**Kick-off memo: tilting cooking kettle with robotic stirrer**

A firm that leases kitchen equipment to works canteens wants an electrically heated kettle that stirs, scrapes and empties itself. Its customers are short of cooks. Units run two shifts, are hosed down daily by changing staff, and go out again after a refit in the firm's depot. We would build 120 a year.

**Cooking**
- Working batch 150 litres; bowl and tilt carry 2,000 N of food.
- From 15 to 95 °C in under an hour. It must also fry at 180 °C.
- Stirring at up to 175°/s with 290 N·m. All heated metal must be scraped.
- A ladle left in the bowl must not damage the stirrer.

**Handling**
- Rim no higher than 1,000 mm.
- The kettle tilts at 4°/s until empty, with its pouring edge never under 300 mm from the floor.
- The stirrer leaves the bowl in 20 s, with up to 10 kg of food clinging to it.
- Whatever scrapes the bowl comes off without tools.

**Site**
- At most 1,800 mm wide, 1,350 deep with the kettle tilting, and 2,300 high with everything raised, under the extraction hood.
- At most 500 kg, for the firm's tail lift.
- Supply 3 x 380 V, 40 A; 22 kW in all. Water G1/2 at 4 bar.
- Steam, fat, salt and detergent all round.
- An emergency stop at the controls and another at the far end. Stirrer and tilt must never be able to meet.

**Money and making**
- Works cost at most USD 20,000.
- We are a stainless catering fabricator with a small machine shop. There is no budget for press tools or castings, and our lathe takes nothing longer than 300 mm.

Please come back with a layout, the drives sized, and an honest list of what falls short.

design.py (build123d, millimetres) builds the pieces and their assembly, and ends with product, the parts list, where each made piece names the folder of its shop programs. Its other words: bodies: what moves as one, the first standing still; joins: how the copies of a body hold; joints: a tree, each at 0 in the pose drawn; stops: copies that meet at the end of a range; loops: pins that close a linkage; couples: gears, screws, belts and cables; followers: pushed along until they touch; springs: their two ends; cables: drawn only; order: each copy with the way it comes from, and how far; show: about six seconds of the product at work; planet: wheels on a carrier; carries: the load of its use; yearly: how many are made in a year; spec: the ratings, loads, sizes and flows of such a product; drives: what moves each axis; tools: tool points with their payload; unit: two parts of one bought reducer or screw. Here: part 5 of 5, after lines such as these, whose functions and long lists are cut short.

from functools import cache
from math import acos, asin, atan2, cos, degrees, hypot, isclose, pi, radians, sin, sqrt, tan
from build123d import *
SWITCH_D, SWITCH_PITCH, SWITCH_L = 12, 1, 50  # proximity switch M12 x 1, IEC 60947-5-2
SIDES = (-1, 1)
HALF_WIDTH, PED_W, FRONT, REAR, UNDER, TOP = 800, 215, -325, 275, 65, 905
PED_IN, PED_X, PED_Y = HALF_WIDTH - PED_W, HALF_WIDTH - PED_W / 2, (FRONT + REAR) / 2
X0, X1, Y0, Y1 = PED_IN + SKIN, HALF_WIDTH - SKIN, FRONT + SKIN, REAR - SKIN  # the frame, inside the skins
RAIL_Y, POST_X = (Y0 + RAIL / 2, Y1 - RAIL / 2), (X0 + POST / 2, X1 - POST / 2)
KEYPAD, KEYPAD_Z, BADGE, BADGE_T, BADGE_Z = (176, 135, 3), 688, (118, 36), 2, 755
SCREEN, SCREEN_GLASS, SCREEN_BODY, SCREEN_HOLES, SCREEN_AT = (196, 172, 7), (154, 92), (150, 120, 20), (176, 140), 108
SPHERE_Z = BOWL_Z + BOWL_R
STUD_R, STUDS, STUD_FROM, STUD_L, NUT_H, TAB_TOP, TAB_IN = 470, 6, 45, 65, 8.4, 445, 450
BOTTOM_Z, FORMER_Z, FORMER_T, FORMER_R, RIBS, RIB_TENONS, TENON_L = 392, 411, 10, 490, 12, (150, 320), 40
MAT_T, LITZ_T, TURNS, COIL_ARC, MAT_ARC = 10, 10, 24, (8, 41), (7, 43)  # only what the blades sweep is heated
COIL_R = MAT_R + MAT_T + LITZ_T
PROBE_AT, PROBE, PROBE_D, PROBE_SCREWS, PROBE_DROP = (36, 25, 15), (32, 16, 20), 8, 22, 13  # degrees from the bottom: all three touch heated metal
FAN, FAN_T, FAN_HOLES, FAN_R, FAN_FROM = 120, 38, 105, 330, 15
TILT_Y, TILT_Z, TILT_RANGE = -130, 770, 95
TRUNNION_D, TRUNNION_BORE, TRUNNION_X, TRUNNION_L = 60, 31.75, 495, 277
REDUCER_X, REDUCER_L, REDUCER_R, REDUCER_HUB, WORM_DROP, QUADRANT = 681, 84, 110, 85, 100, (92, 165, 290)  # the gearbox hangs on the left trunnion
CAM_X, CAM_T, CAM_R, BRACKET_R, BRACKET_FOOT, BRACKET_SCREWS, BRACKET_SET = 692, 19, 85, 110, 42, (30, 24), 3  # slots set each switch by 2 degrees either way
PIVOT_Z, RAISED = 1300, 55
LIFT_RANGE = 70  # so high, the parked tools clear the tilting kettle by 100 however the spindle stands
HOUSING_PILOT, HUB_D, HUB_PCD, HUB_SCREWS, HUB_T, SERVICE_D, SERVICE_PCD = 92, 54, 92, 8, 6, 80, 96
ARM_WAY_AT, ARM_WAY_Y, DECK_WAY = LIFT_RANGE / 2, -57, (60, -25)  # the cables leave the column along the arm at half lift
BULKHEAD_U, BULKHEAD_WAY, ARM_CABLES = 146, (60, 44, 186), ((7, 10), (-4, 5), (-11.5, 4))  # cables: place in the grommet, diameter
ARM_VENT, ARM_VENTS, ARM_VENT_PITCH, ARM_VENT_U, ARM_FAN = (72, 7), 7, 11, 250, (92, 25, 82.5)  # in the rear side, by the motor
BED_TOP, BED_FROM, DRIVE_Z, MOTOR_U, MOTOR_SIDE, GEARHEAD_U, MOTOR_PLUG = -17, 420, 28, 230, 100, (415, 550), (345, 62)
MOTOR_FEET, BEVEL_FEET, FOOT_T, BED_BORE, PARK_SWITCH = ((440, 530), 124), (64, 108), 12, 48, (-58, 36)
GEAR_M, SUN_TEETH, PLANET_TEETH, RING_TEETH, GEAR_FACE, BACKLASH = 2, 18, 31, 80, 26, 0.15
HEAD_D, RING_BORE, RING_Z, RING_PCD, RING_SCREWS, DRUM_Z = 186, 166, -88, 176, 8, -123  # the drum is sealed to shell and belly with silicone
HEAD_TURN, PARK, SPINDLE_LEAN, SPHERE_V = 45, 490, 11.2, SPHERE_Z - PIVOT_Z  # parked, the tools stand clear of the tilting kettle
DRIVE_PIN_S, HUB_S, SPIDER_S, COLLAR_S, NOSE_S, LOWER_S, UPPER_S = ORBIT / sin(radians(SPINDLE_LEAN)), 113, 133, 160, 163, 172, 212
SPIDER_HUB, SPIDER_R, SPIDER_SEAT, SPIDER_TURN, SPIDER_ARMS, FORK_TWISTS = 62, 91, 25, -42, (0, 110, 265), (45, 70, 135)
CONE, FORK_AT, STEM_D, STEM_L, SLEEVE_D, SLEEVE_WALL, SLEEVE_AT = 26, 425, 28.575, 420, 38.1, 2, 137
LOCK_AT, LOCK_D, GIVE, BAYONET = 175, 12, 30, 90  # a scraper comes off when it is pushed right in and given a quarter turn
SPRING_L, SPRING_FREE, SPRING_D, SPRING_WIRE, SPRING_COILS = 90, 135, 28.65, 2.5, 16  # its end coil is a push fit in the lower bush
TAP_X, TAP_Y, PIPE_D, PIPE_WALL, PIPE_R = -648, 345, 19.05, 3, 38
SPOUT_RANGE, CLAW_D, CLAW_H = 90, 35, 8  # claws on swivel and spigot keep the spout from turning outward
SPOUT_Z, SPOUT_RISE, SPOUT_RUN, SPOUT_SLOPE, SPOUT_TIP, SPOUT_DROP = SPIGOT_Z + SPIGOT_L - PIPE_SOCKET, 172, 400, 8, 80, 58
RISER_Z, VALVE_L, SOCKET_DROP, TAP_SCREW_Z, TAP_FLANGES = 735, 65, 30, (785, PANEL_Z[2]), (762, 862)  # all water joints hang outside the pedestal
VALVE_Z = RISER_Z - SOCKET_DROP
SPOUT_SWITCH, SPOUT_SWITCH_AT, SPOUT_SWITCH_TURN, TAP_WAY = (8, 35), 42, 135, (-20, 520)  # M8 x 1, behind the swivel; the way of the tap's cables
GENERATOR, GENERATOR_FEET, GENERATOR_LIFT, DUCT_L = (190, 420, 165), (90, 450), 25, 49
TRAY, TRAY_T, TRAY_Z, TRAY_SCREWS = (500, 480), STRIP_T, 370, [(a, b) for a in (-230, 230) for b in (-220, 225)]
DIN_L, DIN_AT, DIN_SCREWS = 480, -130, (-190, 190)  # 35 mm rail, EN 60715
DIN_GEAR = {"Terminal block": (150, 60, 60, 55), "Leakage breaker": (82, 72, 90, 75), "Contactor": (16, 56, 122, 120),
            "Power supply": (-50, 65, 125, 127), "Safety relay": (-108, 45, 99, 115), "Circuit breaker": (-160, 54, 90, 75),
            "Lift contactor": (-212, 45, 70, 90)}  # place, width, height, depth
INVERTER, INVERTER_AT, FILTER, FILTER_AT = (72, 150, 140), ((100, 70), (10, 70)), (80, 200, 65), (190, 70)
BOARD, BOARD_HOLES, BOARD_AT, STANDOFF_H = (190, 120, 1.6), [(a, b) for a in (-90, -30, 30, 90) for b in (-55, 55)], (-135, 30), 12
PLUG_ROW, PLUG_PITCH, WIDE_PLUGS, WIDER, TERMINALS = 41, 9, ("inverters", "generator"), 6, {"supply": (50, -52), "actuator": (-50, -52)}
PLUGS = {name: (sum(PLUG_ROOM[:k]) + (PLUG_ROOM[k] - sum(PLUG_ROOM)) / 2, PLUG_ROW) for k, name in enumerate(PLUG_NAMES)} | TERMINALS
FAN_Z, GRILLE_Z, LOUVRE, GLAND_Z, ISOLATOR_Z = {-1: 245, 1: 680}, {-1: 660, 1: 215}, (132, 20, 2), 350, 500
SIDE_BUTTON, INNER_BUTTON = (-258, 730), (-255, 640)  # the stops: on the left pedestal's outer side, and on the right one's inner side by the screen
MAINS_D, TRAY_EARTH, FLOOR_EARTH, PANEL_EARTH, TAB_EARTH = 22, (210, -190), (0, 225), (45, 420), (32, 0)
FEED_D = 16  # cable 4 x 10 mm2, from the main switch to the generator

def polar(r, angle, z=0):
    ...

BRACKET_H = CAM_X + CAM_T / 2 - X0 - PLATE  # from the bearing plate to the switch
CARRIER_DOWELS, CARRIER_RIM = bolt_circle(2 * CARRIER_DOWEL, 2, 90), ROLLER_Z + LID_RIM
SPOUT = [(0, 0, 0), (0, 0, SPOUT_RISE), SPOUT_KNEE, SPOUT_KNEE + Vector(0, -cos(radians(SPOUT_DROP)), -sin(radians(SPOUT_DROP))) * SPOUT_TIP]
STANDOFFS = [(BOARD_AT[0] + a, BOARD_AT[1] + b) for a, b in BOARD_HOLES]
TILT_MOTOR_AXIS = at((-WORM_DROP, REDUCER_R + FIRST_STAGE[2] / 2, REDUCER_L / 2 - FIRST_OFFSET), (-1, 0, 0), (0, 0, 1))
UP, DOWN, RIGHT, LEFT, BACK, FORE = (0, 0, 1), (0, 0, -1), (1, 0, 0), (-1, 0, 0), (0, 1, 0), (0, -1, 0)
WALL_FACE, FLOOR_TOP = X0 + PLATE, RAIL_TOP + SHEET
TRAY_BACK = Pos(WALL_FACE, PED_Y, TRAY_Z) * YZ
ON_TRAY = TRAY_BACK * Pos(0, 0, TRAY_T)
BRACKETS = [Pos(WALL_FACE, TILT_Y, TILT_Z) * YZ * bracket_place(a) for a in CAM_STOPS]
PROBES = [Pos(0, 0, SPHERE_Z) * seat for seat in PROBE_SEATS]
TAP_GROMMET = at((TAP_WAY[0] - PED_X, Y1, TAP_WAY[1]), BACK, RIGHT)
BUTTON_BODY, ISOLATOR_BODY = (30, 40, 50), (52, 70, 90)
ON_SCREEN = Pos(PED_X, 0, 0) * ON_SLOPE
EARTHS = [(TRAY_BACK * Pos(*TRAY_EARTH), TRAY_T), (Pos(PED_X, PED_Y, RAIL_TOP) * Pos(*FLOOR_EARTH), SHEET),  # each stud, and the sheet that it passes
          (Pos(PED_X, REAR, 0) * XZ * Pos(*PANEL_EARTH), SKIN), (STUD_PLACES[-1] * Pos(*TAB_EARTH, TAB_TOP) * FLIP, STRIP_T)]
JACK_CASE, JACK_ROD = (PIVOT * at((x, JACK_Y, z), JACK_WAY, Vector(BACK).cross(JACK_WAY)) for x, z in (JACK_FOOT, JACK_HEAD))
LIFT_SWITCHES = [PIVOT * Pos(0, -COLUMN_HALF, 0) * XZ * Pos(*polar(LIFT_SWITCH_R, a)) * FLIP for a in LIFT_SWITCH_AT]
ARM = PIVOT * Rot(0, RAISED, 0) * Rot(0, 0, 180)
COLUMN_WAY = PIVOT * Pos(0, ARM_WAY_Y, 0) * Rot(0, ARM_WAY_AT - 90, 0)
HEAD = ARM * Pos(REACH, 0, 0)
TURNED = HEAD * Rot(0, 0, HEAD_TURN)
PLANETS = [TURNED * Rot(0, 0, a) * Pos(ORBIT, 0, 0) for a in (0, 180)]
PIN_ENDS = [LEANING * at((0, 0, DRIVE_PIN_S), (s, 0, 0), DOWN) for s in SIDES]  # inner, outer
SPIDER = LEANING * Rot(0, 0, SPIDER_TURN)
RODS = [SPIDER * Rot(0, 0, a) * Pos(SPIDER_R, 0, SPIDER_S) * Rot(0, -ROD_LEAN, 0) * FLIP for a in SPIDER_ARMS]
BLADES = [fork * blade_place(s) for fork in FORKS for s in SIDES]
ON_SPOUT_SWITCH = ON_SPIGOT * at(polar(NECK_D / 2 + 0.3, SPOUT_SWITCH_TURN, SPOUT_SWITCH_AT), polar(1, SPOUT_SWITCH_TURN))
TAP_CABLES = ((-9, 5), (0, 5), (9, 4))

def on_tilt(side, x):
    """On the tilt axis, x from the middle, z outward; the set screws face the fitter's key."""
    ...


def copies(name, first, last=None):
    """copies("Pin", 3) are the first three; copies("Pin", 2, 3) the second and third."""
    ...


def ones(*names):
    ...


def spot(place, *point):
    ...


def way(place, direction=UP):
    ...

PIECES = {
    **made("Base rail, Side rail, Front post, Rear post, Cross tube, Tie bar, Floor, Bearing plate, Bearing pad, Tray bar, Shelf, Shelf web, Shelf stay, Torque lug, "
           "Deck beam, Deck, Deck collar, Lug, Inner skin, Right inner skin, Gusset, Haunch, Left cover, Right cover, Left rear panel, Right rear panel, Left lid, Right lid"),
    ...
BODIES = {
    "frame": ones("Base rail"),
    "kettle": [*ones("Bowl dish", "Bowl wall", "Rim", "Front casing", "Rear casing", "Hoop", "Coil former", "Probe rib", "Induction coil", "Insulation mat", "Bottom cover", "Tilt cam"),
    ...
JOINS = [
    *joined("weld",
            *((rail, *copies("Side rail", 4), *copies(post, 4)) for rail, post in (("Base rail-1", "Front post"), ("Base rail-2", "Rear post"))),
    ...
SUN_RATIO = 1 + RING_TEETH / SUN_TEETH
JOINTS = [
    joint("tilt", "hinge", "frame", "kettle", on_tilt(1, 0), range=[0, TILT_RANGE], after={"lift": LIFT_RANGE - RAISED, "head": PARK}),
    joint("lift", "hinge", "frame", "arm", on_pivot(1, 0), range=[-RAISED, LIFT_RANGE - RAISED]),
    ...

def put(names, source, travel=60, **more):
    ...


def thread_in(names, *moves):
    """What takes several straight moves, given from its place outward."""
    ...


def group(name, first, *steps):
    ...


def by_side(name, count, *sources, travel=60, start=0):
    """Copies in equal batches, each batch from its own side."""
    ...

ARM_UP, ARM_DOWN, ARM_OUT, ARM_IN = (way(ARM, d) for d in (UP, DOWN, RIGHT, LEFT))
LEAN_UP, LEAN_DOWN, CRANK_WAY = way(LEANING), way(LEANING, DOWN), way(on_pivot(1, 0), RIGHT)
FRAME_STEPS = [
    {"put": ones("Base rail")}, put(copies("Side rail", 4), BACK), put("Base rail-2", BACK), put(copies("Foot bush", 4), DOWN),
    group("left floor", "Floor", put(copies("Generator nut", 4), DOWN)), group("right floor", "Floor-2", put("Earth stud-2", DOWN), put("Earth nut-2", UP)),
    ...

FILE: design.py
LIFT_STEPS = [
    group("right lid", "Right lid", put(copies("Lid seal", 3, 4), DOWN, 20), put(ones("Touchscreen", "Touchscreen glass"), way(ON_SCREEN)), put(copies("Screen screw", 4), way(ON_SCREEN, DOWN), 20)),
    group("right panel", "Right rear panel", put(ones("Earth stud-3", "Louvre-2", "Louvre-4"), BACK), put(ones("Earth nut-3", "Fan-3"), FORE),
          put(copies("Fan screw", 13, 16) + copies("Louvre screw", 5, 8), BACK), put(copies("Fan nut", 13, 16) + copies("Fan nut", 21, 24), FORE),
          put(ones("Gland", "Isolator handle"), BACK), put(ones("Gland nut", "Isolator"), FORE)),
    put("Stop button-2", LEFT), put("Stop contacts-2", RIGHT, 220),
    put("@right panel", BACK, 120), put(copies("Panel screw", 3, 5), BACK), put("@right lid", UP, 140), put(copies("Lid screw", 3, 4), BACK), put("Column gasket", UP),
    put(ones("Lift actuator", "Lift actuator rod"), UP), put("Clevis pin", FORE), put("Clevis clip", LEFT, 30),
    put("Crank", RIGHT), put("Clevis pin-2", FORE), put("Clevis clip-2", LEFT, 30),
    put("@column", UP, 460), thread_in(copies("Column screw", 6), (0, 0, -110), (220, 0, 0)),
    group("pivot shaft", "Pivot shaft", put("Crank key", CRANK_WAY)), put("@pivot shaft", FORE, 200), *by_side("Pivot spacer", 1, FORE, BACK, travel=80),
    *(put(ones(f"Pivot bearing inner-{k}", f"Pivot bearing outer-{k}"), source, 80) for k, source in ((1, FORE), (2, BACK))),
    *(thread_in(f"Hub key-{k}", Vector(CRANK_WAY) * 7, (0, s * 60, 0)) for k, s in enumerate(SIDES, 1)),
    thread_in("@stop", (-45, 0, 0), (0, 0, -50), (-170, 0, 0)),
]
KETTLE_STEPS = [
    group("bowl", "Bowl dish", put("Bowl wall", UP)),
    group("probes", "Probe rib", put(copies("Bowl probe", 3), way(PROBES[0], BACK)), put(copies("Probe screw", 6), way(PROBES[0], BACK))),
    group("coil", "Coil former", put(copies("Coil rib", RIBS - 1), UP), put("@probes", UP), put(copies("Ferrite bar", 2 * RIBS), UP, 200),
          {"put": ones("Induction coil"), "in_place": "wound"}, put("Insulation mat", UP, 200)),
    group("bottom", "Bottom cover", put(copies("Fan", 2), UP), put(copies("Fan screw", 8), DOWN), put(copies("Fan nut", 8), UP)),
    group("earth tab", f"Stud tab-{STUDS}", put("Earth stud-4", UP), put("Earth nut-4", DOWN)),
    group("kettle", "Hoop", put(copies("Upper guard", 2), UP), put(copies("Lower guard", 2), DOWN),
          put("Front casing", FORE), put("Rear casing", BACK), put(copies("Trunnion pad", 2), UP, 240), *by_side("Trunnion boss", 1, LEFT, RIGHT, travel=100),
          put(copies("Stud tab", STUDS - 1), DOWN, 100), put("@earth tab", DOWN, 100), put("Rim", UP), put("@bowl", UP, 460), put(copies("Coil stud", STUDS), DOWN), put(copies("Coil nut", STUDS), DOWN),
          put("@coil", DOWN, 280), *by_side("Coil nut", STUDS, DOWN, DOWN, start=STUDS), put("@bottom", DOWN, 80), put(copies("Coil nut", 3 * STUDS + 1, 4 * STUDS), DOWN)),
    put("@kettle", FORE, 920),
    group("left trunnion", "Trunnion", *by_side("Tilt key", 1, UP, DOWN)), put("@left trunnion", LEFT, 320), put("Key screw", UP), put("Trunnion seal", LEFT, 220),
    put(ones("Flange unit", "Flange unit insert"), LEFT, 220), put(copies("Flange unit washer", 4), LEFT), put(copies("Flange unit screw", 4), LEFT), put("Insert screw", UP),
    *by_side("Tilt key", 1, UP, DOWN, start=2), put(ones("Tilt gearmotor", "Tilt gearmotor shaft"), LEFT, 220), put(ones("Trunnion clip", "Torque screw"), LEFT),
    put("Trunnion seal-2", RIGHT, 220),
    thread_in(ones("Flange unit-2", "Flange unit insert-2"), (10, 0, 0), (0, 0, -90), (200, 0, 0)),
    *(thread_in(copies(name, 5, 8), (90, 0, 0), (0, 0, -90), (150, 0, 0)) for name in ("Flange unit washer", "Flange unit screw")),
    put("Trunnion-2", RIGHT, 320), thread_in("Tilt key-5", (0, 60, 0), (160, 0, 0)), thread_in("Tilt cam", (TRUNNION_X + TRUNNION_L - CAM_X + 0.5, 0, 0), (0, 0, -90), (150, 0, 0)),
    put("Trunnion screw", BACK, 440), thread_in(ones("Key screw-2", "Insert screw-2"), (0, 120, 0), (160, 0, 0)),
    *(step for k, p in enumerate(BRACKETS, 1) for step in (
        group(f"switch {k}", ("Tilt switch", "Level switch")[k - 1], put(f"Switch nut-{2 * k - 1}", way(p, LEFT)), put(f"Switch bracket-{k}", way(p, RIGHT)), put(f"Switch nut-{2 * k}", way(p, RIGHT))),
        *(thread_in(names, (60, 0, 0), (0, 0, -30), (160, 0, 0)) for names in (f"@switch {k}", copies("Bracket screw", 2 * k - 1, 2 * k))))),
]
ARM_STEPS = [
    group("spindle", "Spindle", put(ones("Spindle bearing inner", "Spindle bearing outer"), LEAN_UP, 100)),
    group("drum", "Drum", put("Head seal", ARM_DOWN), put("Drum O-ring", ARM_UP)), group("ring", "Ring gear", put(copies("Ring dowel", 2), ARM_UP)),
    *(group(f"planet {k}", f"Planet-{k}", put(f"Needle bearing-{k}", ARM_UP)) for k in (1, 2)),
    group("carrier plate", "Carrier plate", put(copies("Planet pin", 2), ARM_DOWN), put("Park screw", ARM_UP),
          *(step for k, p in enumerate(PLANETS, 1) for step in (put(f"@planet {k}", ARM_DOWN), put(f"Pin clip-{k + 2}", way(p, LEFT), 40)))),
    group("sun", "Sun shaft", put("Long key", way(TURNED, RIGHT))),
    group("head", "Carrier", put([*copies("Carrier dowel", 2), "Sun bearing-1"], ARM_UP), put("@spindle", LEAN_DOWN, 110), put(ones("Upper bearing inner", "Upper bearing outer"), LEAN_UP, 90),
          put("Spindle nut", LEAN_UP, 80), put("Spindle seal", LEAN_DOWN, 70), put("Spider key", way(SPIDER, RIGHT), 30),
          put("Drive roller", LEAN_UP), put("Drive pin", way(PIN_ENDS[1])), put("Drive roller-2", way(PIN_ENDS[1])), put(copies("Pin clip", 2), LEAN_UP),
          put("@carrier plate", ARM_UP, 80), put("@sun", ARM_UP, 80), put("@ring", ARM_UP, 160), put("@drum", ARM_DOWN, 160),
          put(ones("Head bearing inner", "Head bearing outer"), ARM_UP, 130), put(copies("Carrier screw", 6), ARM_UP), put("Bearing pilot", ARM_UP, 120)),
    group("gearmotor shaft", "Stirrer gearmotor", put("Stirrer gearmotor shaft", ARM_OUT), put("Coupling key", ARM_UP)),
    group("drive", "Bevel gearbox", put("Bevel output", ARM_UP, 100), put("Bevel input", ARM_IN), put("Coupling key-2", ARM_UP), put("Coupling", ARM_IN),
          put("@gearmotor shaft", ARM_IN), put(copies("Coupling screw", 2), ARM_UP)),
    group("shell", "Arm shell", put(copies("Top tab", 6), ARM_UP)),
    group("arm", "Bed plate", *by_side("Spine plate", 1, BACK, FORE), put([*copies("Cross bar", 2), "Torsion tube-1"], ARM_DOWN), put("Bulkhead", ARM_UP, 220), put("@head", ARM_DOWN, 150),
          put(copies("Head bearing screw", 8) + copies("Ring screw", RING_SCREWS), ARM_UP, 80), put("Park switch", ARM_UP), put("Switch nut-5", ARM_UP),
          put("@shell", ARM_UP, 240), thread_in("Arm fan", Vector(FORE) * 30, Vector(ARM_UP) * 170), put(copies("Arm fan screw", 4), BACK), put(copies("Fan nut", 25, 28), FORE),
          put("Arm belly", ARM_DOWN, 170), put(copies("Belly screw", 4), ARM_DOWN), *by_side("Service ring", 1, FORE, BACK), *by_side("Service screw", 4, FORE, BACK)),
    put("@arm", UP, 260), *by_side("Arm hub", 1, FORE, BACK), *by_side("Hub screw", HUB_SCREWS, FORE, BACK), *by_side("Pivot plug", 1, FORE, BACK), *by_side("Pivot screw", 1, FORE, BACK),
    *by_side("Round cover", 1, FORE, BACK, FORE, BACK),
    put("@drive", ARM_UP, 220), put([*copies("Drive screw", 8), "End washer-1"], ARM_UP, 120), put("End screw", ARM_UP), put("Arm top", ARM_UP), put(copies("Top screw", 6), ARM_UP),
    put("Column hatch", LEFT, 20), put(copies("Hatch screw", 6), LEFT, 20),
    group("spider", "Spider hub", *by_side("Spider arm", 1, *(way(SPIDER, polar(1, a)) for a in SPIDER_ARMS)), *by_side("Stem", 1, *map(way, RODS)),
          *(step for k, rod in enumerate(RODS, 1) for step in (put(f"Guide bush-{2 * k - 1}", way(rod), 300), put(f"Guide bush-{2 * k}", way(rod)),
                                                               put(f"Guide screw-{k}", way(rod, RIGHT), 20), put(f"Tool spring-{k}", way(rod))))),
    put("@spider", LEAN_DOWN, 80), put("End washer-2", LEAN_DOWN), put("End screw-2", LEAN_DOWN),
    *(step for k, rod in enumerate(RODS, 1) for step in (
        group(f"scraper {k}", f"Sleeve-{k}", put(f"Sleeve plug-{k}", way(rod)), put(f"Fork-{k}", way(rod)),
              *(step for name, n in (("Blade", 1), ("Blade clamp", 1), ("Blade screw", 2)) for step in by_side(name, n, *map(way, BLADES[2 * k - 2:2 * k]), start=2 * n * (k - 1))),
              *by_side("Blade nut", 2, *(way(p, DOWN) for p in BLADES[2 * k - 2:2 * k]), travel=15, start=4 * (k - 1))),
        put(f"@scraper {k}", way(rod), 400), put(f"Locking pin-{k}", way(rod, RIGHT), 45))),
]
TRAY_STEPS = [
    group("tray", "Tray", put([*copies("Standoff", len(STANDOFFS)), "Earth stud-1"], LEFT), put(ones("Earth nut", "DIN rail", "Stirrer inverter", "Tilt inverter", "Mains filter", "Controller board"), RIGHT),
          put(copies("Rail screw", 2) + copies("Unit screw", 6) + copies("Board screw", len(STANDOFFS)), RIGHT, 160), put(ones(*DIN_GEAR), RIGHT)),
    put("@tray", RIGHT, 220), put(copies("Tray screw", 4), RIGHT, 20), put("Generator", LEFT, 220), put(copies("Generator screw", 4), UP, 20),
]
CLOSING_STEPS = [
    group("left panel", "Left rear panel", put("Tap plate", BACK), put("Riser", UP, 220), put("Swivel", UP), put(ones("Panel grommet", "Louvre-1", "Louvre-3"), BACK, 30),
          put("Generator fan", FORE), put("Fan duct", FORE), put(copies("Fan screw", 9, 12) + copies("Louvre screw", 4), BACK), put(copies("Fan nut", 9, 12) + copies("Fan nut", 17, 20), FORE)),
    group("left lid", "Left lid", put(copies("Lid seal", 2), DOWN, 20)),
    put("@left panel", BACK, 100), put(copies("Panel screw", 2) + copies("Tap screw", 2), BACK), put("@left lid", UP, 260), put(copies("Lid screw", 2), BACK, 20),
    group("valves", "Press socket", put("Water valve", DOWN), put("Flow meter", DOWN), put("Check valve", DOWN)), put("@valves", DOWN),
    group("left cover", "Left cover", put("Keypad", FORE), put("Stop button", LEFT), put("Stop contacts", RIGHT)), put("@left cover", LEFT, 240),
    group("right cover", "Right cover", put("Badge", FORE)), put("@right cover", RIGHT, 240), put(copies("Cover screw", 6), BACK), put(copies("Front screw", 2), FORE),
    group("spout", "Spigot", put("Spout", UP), put(copies("O-ring", 2), DOWN)), put("@spout", UP), put("Keeper screw", BACK), put("Spout switch", way(ON_SPOUT_SWITCH)),
    put("Pan rest", UP),
]


def cable(d, colour, *corners):
    """Straight runs and bends of three diameters; a name among the corners is the body of those after it."""
    body, points = "frame", []
    for corner in corners:
        if isinstance(corner, str):
            body = corner
        else:
            points.append((body, Vector(corner)))
    through = []
    for k, (body, p) in enumerate(points):
        before, after = ((b[1] - a[1]).normalized() for a, b in (points[max(k - 1, 0):][:2], points[:k + 2][-2:]))
        ease = 3.1 * d * tan(radians(before.get_angle(after)) / 2)
        through += [[body, list(p + heading * shift), list(heading)] for heading, shift in ([(before, -ease), (after, ease)] if ease > 0.5 else [(before, 0)])]
    return {"d": d, "finish": f"{colour} rubber", "through": through}


def on_tray(x, y, z):
    return spot(ON_TRAY, x, y, z)


def din(name, end, across=0, z=35):
    """The terminals at the top (1) or foot (-1) of a unit on the rail."""
    place, _, height, _ = DIN_GEAR[name]
    return Vector(on_tray(place + across, DIN_AT + end * height / 2, z))


def hung(size, place, end, across=0, z=35):
    return Vector(on_tray(place[0] + across, place[1] + end * size[1] / 2, z))


def plug(name):
    """A plug of the controller board; a terminal takes its wires from below."""
    return Vector(spot(TRAY_BACK * Pos(*BOARD_AT), *PLUGS[name], STANDOFF_H + BOARD[2])) + Vector(5, 0, -6) * (name in TERMINALS)


def loop(d, colour, start, end, z):
    """Out of one terminal, along at the height z, and into the next."""
    return cable(d, colour, start, (start.X, start.Y, z), (end.X, end.Y, z), end)


def from_board(name, x, *corners, d=5):
    start = [plug(name), *[plug(name) - Vector(0, 0, 24)] * (name in TERMINALS)]
    return cable(d, "grey", *start, (x, start[-1].Y, start[-1].Z), *corners)


def across(rail, dx, dy, z):
    """Down into a base rail, and along it to below the left pedestal."""
    y = RAIL_Y[rail] + dy
    return [(PED_X + dx, y, (185, 145)[rail]), (PED_X + dx, y, z), (-PED_X - dx, y, z)]


def by_rear_rail(k):
    """The way of the k-th signal cable."""
    dx, dy = 8 * (k // 3 - 1), 8 * (k % 3 - 1)
    return [(746 + 6 * k, 170, 300), (746 + 6 * k, 170, 145), *across(1, dx, dy, UNDER + 22 - dx), (-PED_X - dx, RAIL_Y[1] + dy, 150)]


def up_left(k):
    """And on, round the generator's duct."""
    x, y = -762 - 12 * (k // 3), 214 + 8 * (k % 3 - 1)
    return [*by_rear_rail(k), (x, y, 165), (x, y, 370)]


def to_left(name, k, *corners, d=5):
    return from_board(name, by_rear_rail(k)[0][0], *up_left(k), *corners, d=d)


def to_tap(name, k, way_out, *corners):
    """Out of the left rear panel."""
    y, d = TAP_CABLES[way_out]
    return to_left(name, k, (*up_left(k)[-1][:2], spot(TAP_GROMMET, 0, y, 0)[2]), spot(TAP_GROMMET, 0, y, -30), *corners, d=d)


def up_column(dx, dy):
    return (PED_X + DECK_WAY[0] + dx, DECK_WAY[1] + dy)


def into_arm(k, *end):
    """Up the column and out by its grommet; from there the cable swings freely to its tie beside the motor, and bows by 55 at half lift."""
    dy = ARM_CABLES[k][0]
    y = ARM_WAY_Y + dy
    return [(PED_X + 55, y + 8, 1000), (PED_X - 72, y, 1200), spot(COLUMN_WAY, 0, dy, 80), spot(COLUMN_WAY, 0, dy, 122),
            "arm", *(spot(ARM, *p) for p in end)]


def into_kettle(side, dy, dz):
    """Along the tilt axis through a trunnion, where it only twists."""
    return [(side * 790, TILT_Y + dy, TILT_Z + dz), "kettle", (side * 466, TILT_Y + dy, TILT_Z + dz)]


GENERATOR_TOP = FLOOR_TOP + GENERATOR_LIFT + GENERATOR[2] + 16
GENERATOR_ENDS = [PED_Y + s * (GENERATOR[1] / 2 - 30) for s in SIDES]
PROBE_TAILS = [(spot(p, 0, 42, 0), spot(p, 0, PROBE[1], 0)) for p in PROBES]
TILT_BOX, TILT_TAIL = (Vector(spot(on_tilt(-1, REDUCER_X) * TILT_MOTOR_AXIS, *p)) for p in ((0, 80, 183), (0, 65, 300)))
LIFT_TAILS = [spot(p, 0, 0, SWITCH_L) for p in LIFT_SWITCHES]
TILT_TAILS = [Vector(spot(p, CAM_R + 2 - BRACKET_R + SWITCH_L, 0, BRACKET_H)) for p in BRACKETS]
COIL_ENDS = [Vector(polar(COIL_R * sin(radians(a)), 195, SPHERE_Z - COIL_R * cos(radians(a)))) for a in (COIL_ARC[1] - 1, COIL_ARC[0] + 1)]

EARTH_LUGS = [Vector(spot(place, 0, 0, t + 6)) for place, t in EARTHS]

# Rails: 3 x 380 V 40 A from the gland by main switch, filter, terminals and leakage breaker; 24 V 20 A from the power supply, fused on the board.
#   Induction coil 20 kW 32 A: generator, behind the contactor; cable by the front rail, litz leads by the left trunnion.
#   Stirrer motor 1.5 kW 3.5 A with brake, encoder and thermistor: stirrer inverter; one hybrid cable by deck, column and arm.
#   Tilt motor 0.4 kW 1.2 A and its brake: tilt inverter, cable by the front rail; its encoder: the same inverter, cable by the rear rail.
#   Lift actuator 24 V 10 A and its potentiometer: the board's 15 A fuse, reversing relays and analogue input; both motor leads pass the lift contactor; cable by the deck.
#   Tilt and spout switches, flow sensor: the board's inputs.  Bowl probes: its Pt1000 inputs; their cut-outs lie in series with the contactor's coil.
#   Water valve 0.35 A, generator fan 1 A, arm fan 0.15 A, three fans 0.25 A each, contactor coil: the board's transistor outputs.  Touch panel, keypad, generator, inverters: RS-485 and 24 V.
#   Both stop buttons, the lift, park and level switches: the safety relay, which passes the places on to the board. Park and level reach it by plain tracks across the board and the arm's two leads. A stop opens each inverter's safe torque off, the lift contactor,
#     and the rail for contactor, valve and reversing relays. It frees the stirrer only with the arm down, the tilt only with the arm up and the head parked, and the lift only with the kettle level; the board also wants the spout parked.
#   Earth: a wire each to the studs of tray, frame, rear panel and kettle; the arm by its motor's cable.
CABLES = [
    cable(MAINS_D, "black", (PED_X, REAR + 90, GLAND_Z), (PED_X, 192, GLAND_Z), (PED_X, 192, ISOLATOR_Z - 35)),
    loop(FEED_D, "black", Vector(PED_X + 10, 215, ISOLATOR_Z + 35), hung(FILTER, FILTER_AT, 1, -25), 600),
    cable(FEED_D, "black", hung(FILTER, FILTER_AT, -1, -25), din("Terminal block", 1, 15)),
    loop(FEED_D, "black", din("Terminal block", -1, 15, 45), din("Leakage breaker", -1, -18, 45), 142),
    loop(FEED_D, "black", din("Leakage breaker", 1, 26), din("Contactor", 1, -8), 352),
    cable(5, "green", din("Terminal block", -1, 24, 10), on_tray(174, TRAY_EARTH[1], 10), EARTH_LUGS[0]),
    loop(5, "green", din("Terminal block", -1, 24, 24), EARTH_LUGS[1], 170),
    cable(5, "green", din("Terminal block", 1, 26, 20), din("Terminal block", 1, 26, 20) + Vector(0, 0, 25), (738, 160, 310), (738, 235, PANEL_EARTH[1]), EARTH_LUGS[2]),
    cable(5, "green", din("Terminal block", 1, 26, 10), din("Terminal block", 1, 26, 10) + Vector(0, 0, 45), (660, 156, 316), (764, 110, 320), (790, TILT_Y + 14, 600), *into_kettle(1, 4, -9),
          (470, TILT_Y + 4, 560), polar(475, 335, 490), polar(475, 335, 434), EARTH_LUGS[3]),
    loop(7, "black", din("Leakage breaker", -1, -25, 20), din("Circuit breaker", -1, 0, 20), 140),
    loop(7, "black", din("Circuit breaker", 1, 15), din("Power supply", 1, -15), 326),
    loop(7, "black", din("Circuit breaker", 1, 0, 48), hung(INVERTER, INVERTER_AT[1], -1, -20, 70), 326),
    loop(7, "black", hung(INVERTER, INVERTER_AT[1], -1, 20, 90), hung(INVERTER, INVERTER_AT[0], -1, -20, 90), 338),
    cable(8, "red", din("Power supply", 1, 10, 70), din("Power supply", 1, 10, 70) + Vector(0, 0, 22), plug("supply") + Vector(0, 8, -22), plug("supply") + Vector(0, 8, 0)),
    loop(5, "red", plug("supply") - Vector(0, 8, 0), din("Safety relay", 1, 0, 70), 318),
    loop(4, "red", plug("supply"), din("Contactor", 1, -18, 70), 312),
    *(loop(4, "yellow", din("Safety relay", 1, 14, deep), hung(INVERTER, place, -1, 0, deep), z) for place, deep, z in zip(INVERTER_AT, (14, 24), (330, 334))),
    loop(4, "yellow", din("Safety relay", -1), din("Lift contactor", -1), 165),
    *(from_board(name, 650 + 8 * k, (650 + 8 * k, tail.Y, 320), tail, d=4) for k, name in enumerate(("arm up", "arm down")) for tail in [din("Safety relay", 1, -14, 52 + 8 * k)]),
    loop(5, "grey", hung(INVERTER, INVERTER_AT[1], 1, 20, 60), hung(INVERTER, INVERTER_AT[0], 1, -20, 60), 540),
    from_board("inverters", 640, (640, -35, 560), hung(INVERTER, INVERTER_AT[1], 1, -20, 45)),
    cable(FEED_D, "black", din("Contactor", -1, 0, 100) + Vector(0, 0, 16), (768, -9, 195), (768, -270, 195), *across(0, 0, -7, UNDER + 14), (-PED_X, RAIL_Y[0] - 7, 385),
          (-PED_X, GENERATOR_ENDS[0], 385), (-PED_X, GENERATOR_ENDS[0], GENERATOR_TOP)),
    cable(9, "orange", hung(INVERTER, INVERTER_AT[1], -1, 0, 110), (WALL_FACE + TRAY_T + 110, -15, 325), (750, -200, 300), *across(0, 0, 7, UNDER + 22), (-PED_X, RAIL_Y[0] + 7, 345),
          (-760, -230, 410), (-760, TILT_BOX.Y, 410), (TILT_BOX.X, TILT_BOX.Y, 430), TILT_BOX),
    cable(5, "grey", hung(INVERTER, INVERTER_AT[1], -1, 20, 120), (WALL_FACE + TRAY_T + 120, 5, 320), (by_rear_rail(7)[0][0], 60, 320), *up_left(7)[:-1], (*up_left(7)[-1][:2], 345),
          (TILT_TAIL.X, 125, TILT_TAIL.Z), TILT_TAIL),
    *(cable(9, "copper", (-PED_X - 40 + 12 * k, GENERATOR_ENDS[1], GENERATOR_TOP), (-PED_X - 40 + 12 * k, GENERATOR_ENDS[1], 480), (-790, 130, TILT_Z + dz), *into_kettle(-1, 0, dz), *tail)
      for k, dz, tail in ((0, 6, [(-466, TILT_Y, 640), COIL_ENDS[0]]), (1, -6, [(-475, TILT_Y, 560), polar(250, 195, 460), polar(150, 195, 438), COIL_ENDS[1]]))),
    from_board("probes", 784, (790, TILT_Y - 6, 620), *into_kettle(1, -6, 0), (466, TILT_Y - 6, 560), polar(420, 315, 500), *PROBE_TAILS[0]),
    from_board("cut-outs", 768, (790, TILT_Y - 14, 620), *into_kettle(1, -4, 9), (470, TILT_Y - 4, 560), polar(420, 318, 470), polar(250, 316, 445), *PROBE_TAILS[2], d=4),
    *(cable(3, "grey", "kettle", *a[::-1], *b) for a, b in zip(PROBE_TAILS, PROBE_TAILS[1:])),
    from_board("coil fans", 776, (790, TILT_Y + 6, 620), *into_kettle(1, 6, 0), (466, TILT_Y + 6, 560), polar(475, -10, 480), polar(475, FAN_FROM, 480), polar(FAN_R + FAN / 2, FAN_FROM, 428)),
    cable(5, "grey", "kettle", polar(FAN_R + FAN / 2, FAN_FROM, 402), *(polar(430, FAN_FROM + a, 402) for a in range(0, 181, 30)), polar(FAN_R + FAN / 2, FAN_FROM + 180, 402)),
    cable(ARM_CABLES[0][1], "orange", hung(INVERTER, INVERTER_AT[0], 1, 10, 110), (WALL_FACE + TRAY_T + 110, 85, 700), (*up_column(-6, -8), 820), (*up_column(-6, -8), 945),
          *into_arm(0, (MOTOR_PLUG[0] - 30, MOTOR_PLUG[1], 0), (*MOTOR_PLUG, 0))),
    from_board("park", 740, (740, -110, 560), (*up_column(4, -15), 660), (*up_column(4, -15), 945), *into_arm(1, (310, 72, -20), (390, 72, -24), (410, 78, 20)),
               spot(HEAD, -100, 70, 45), spot(HEAD, *PARK_SWITCH, 45), spot(HEAD, *PARK_SWITCH, CARRIER_RIM + 10 + SWITCH_L)),
    from_board("arm fan", 734, (734, -104, 560), (*up_column(11, -12), 660), (*up_column(11, -12), 945),
               *into_arm(2, (310, 79, -26), (330, 79, -33), (330, -75, -33), (ARM_VENT_U + ARM_FAN[0] / 2, -78, -30)), d=ARM_CABLES[2][1]),
    *(cable(5, "yellow", start, start + Vector(0, 0, 25), (748 + 8 * k, -100, 350), (748 + 8 * k, -90, 560), (*up_column(14, dy), 660), (*up_column(14, dy), 935), (772, dy - 20, 980), (772, dy - 20, 1140),
            (745, 16 - dy, 1190), (745, 16 - dy, z - 20), (x, 10, z), (x, y, z))
      for k, (dy, (x, y, z)) in enumerate(zip((-4, 4), LIFT_TAILS)) for start in [din("Safety relay", 1, 14, 88 - 10 * k)]),
    loop(8, "grey", plug("actuator"), din("Lift contactor", 1, 10), 310),
    cable(8, "grey", din("Lift contactor", 1, -8, 62), (660, -245, 330), (726, -200, 400), (726, -90, 560), (*up_column(-2, 10), 660), (*up_column(-2, 10), 932),
          "actuator", spot(JACK_CASE, 90, 0, -4), spot(JACK_CASE, 90, 0, 26)),
    from_board("kettle tilted", TILT_TAILS[0].X, (TILT_TAILS[0].X, TILT_Y, 560), TILT_TAILS[0]),
    from_board("kettle level", 690, (TILT_TAILS[1].X, -290, 620), (TILT_TAILS[1].X, -290, TILT_Z), TILT_TAILS[1]),
    from_board("touch panel", 680, (735, -255, 600), (735, -255, 800), spot(ON_SCREEN, 25, -10, -SCREEN_BODY[2])),
    from_board("right fan", 670, (670, -60, 575), (650, 170, 630), (PED_X - 50, Y1 - FAN_T, FAN_Z[1] - 40)),
    cable(5, "yellow", din("Safety relay", 1, -14, 88), (686, -147, 325), (665, -262, 400), (665, *INNER_BUTTON), (X0 + BUTTON_BODY[2], *INNER_BUTTON)),
    to_left("generator", 0, (-670, GENERATOR_ENDS[1], 370), (-670, GENERATOR_ENDS[1], GENERATOR_TOP)),
    from_board("left fan", by_rear_rail(4)[0][0], *by_rear_rail(4), (-PED_X, RAIL_Y[1], FAN_Z[-1] - FAN / 2)),
    to_tap("valve", 1, 1, spot(TAP_GROMMET, 0, 0, 30), (TAP_X - 90, TAP_Y, 560), (TAP_X - 90, TAP_Y, VALVE_Z - 28), (TAP_X - 60, TAP_Y, VALVE_Z - 28)),
    to_tap("flow", 2, 0, spot(TAP_GROMMET, 0, -9, 25), (TAP_X - 65, TAP_Y, 570), (TAP_X - 65, TAP_Y, VALVE_Z - VALVE_L - 28), (TAP_X - 35, TAP_Y, VALVE_Z - VALVE_L - 28)),
    to_tap("spout", 3, 2, spot(TAP_GROMMET, 0, 9, 90), (TAP_X - 46, TAP_Y + 46, 560), (*spot(ON_SPOUT_SWITCH, 0, 0, 53)[:2], 900), spot(ON_SPOUT_SWITCH, 0, 0, 53), spot(ON_SPOUT_SWITCH, 0, 0, SPOUT_SWITCH[1])),
    to_left("keypad", 5, (-770, -255, 400), (-770, -255, 460), (-710, -304, 530), (-PED_X, -304, KEYPAD_Z), (-PED_X, FRONT, KEYPAD_Z)),
    cable(5, "yellow", din("Safety relay", 1, 0, 78), (676, -133, 335), (782, -110, 345), *up_left(6),
          (-780, -255, 390), (-780, -255, 470), (-730, -304, 545), (-730, -304, SIDE_BUTTON[1]), (-715, *SIDE_BUTTON), (BUTTON_BODY[2] - X1, *SIDE_BUTTON)),
]

product = {
    "name": "Robotic cooking kettle stirrer",
    "yearly": 120,
    "pieces": PIECES,
    "bodies": BODIES,
    "joins": JOINS,
    "joints": JOINTS,
    "stops": [{"joint": "lift", "at": -RAISED, "between": ones("Crank", "Stop bolt")},
              *({"joint": "tilt", "at": end, "between": ones("Tilt gearmotor shaft", "Tilt gearmotor")} for end in (0, TILT_RANGE)),
              *({"joint": "spout", "at": end, "between": ones("Spigot", "Swivel")} for end in (0, SPOUT_RANGE)),
              *({"joint": f"scraper {k}", "at": end, "between": [f"Sleeve-{k}", f"Locking pin-{k}"]} for k in (1, 2, 3) for end in (0, GIVE))],
    "loops": [{"between": ["actuator rod", "arm"], "at": spot(JACK_ROD), "axis": list(BACK)}],
    "couples": [*({"follows": name, "drive": "head", "ratio": -RING_TEETH / PLANET_TEETH, "between": [f"Planet-{k}", "Ring gear-1"], "planet": True} for k, name in ((1, "planet"), (2, "idler"))),
                {"follows": "sun", "drive": "head", "ratio": SUN_RATIO, "between": ones("Sun shaft", "Planet"), "planet": True},
                {"follows": "motor shaft", "drive": "sun", "ratio": 1, "between": ones("Bevel input", "Bevel output"), "unit": True},
                # Rollers between jaws: at this lean the ratio swings by 2% about 1 in each turn
                {"follows": "spindle", "drive": "planet", "ratio": 1, "between": ones("Drive roller", "Planet")}],
    "followers": [{"joint": f"scraper {k}", "between": [f"Blade-{2 * k}", "Bowl dish-1"], "toward": -1} for k in (1, 2, 3)],
    "springs": [{"copy": f"Tool spring-{k}", "from": ["spindle", spot(rod, 0, 0, STEM_L)], "to": [f"scraper {k}", spot(rod, 0, 0, STEM_L + SPRING_L)]} for k, rod in enumerate(RODS, 1)],
    "drives": [{"joint": "tilt", "by": ones("Tilt gearmotor", "Tilt gearmotor shaft"), "rated": 1400, "peak": 2100, "speed": 4, "brake": True},
               # The actuator has no brake: its screw locks itself
               {"joint": "lift", "by": ones("Lift actuator", "Lift actuator rod"), "rated": 640, "peak": 800, "speed": 5, "brake": True},
               {"joint": "head", "by": ones("Stirrer gearmotor", "Stirrer gearmotor shaft"), "rated": 290, "peak": 290, "speed": 175, "brake": True}],
    "tools": [{"on": "Spider hub-1", "at": spot(SPIDER, 0, 0, HUB_S), "payload_kg": 10}],
    "cables": CABLES,
    "order": FRAME_STEPS + TRAY_STEPS + LIFT_STEPS + KETTLE_STEPS + ARM_STEPS + CLOSING_STEPS,
    "show": [{"move": {"lift": -RAISED}, "seconds": 1.5}, {"move": {"head": PARK}, "seconds": 3, "steady": True}, {"move": {"lift": LIFT_RANGE - RAISED}, "seconds": 1.5},
             {"move": {"tilt": TILT_RANGE}, "seconds": 1.5}, {"move": {"tilt": 0}, "seconds": 1}, {"move": {"spout": 60}, "seconds": 1}],
    "carries": [{"on": ["Bowl dish-1"], "newtons": 2000}],
    "spec": {"grams": 392000,
             "volts": 380, "watts": 22000, "mates": [["Check valve-1", "G1/2"]],
             "flows": [{"of": "water", "bar": 4, "in": [TAP_X, TAP_Y, VALVE_Z - 3 * VALVE_L + 4], "out": list(Vector(TAP_X, TAP_Y, SPOUT_Z) + SPOUT[3] * 0.95 + SPOUT[2] * 0.05), "bore": 8}]},
}
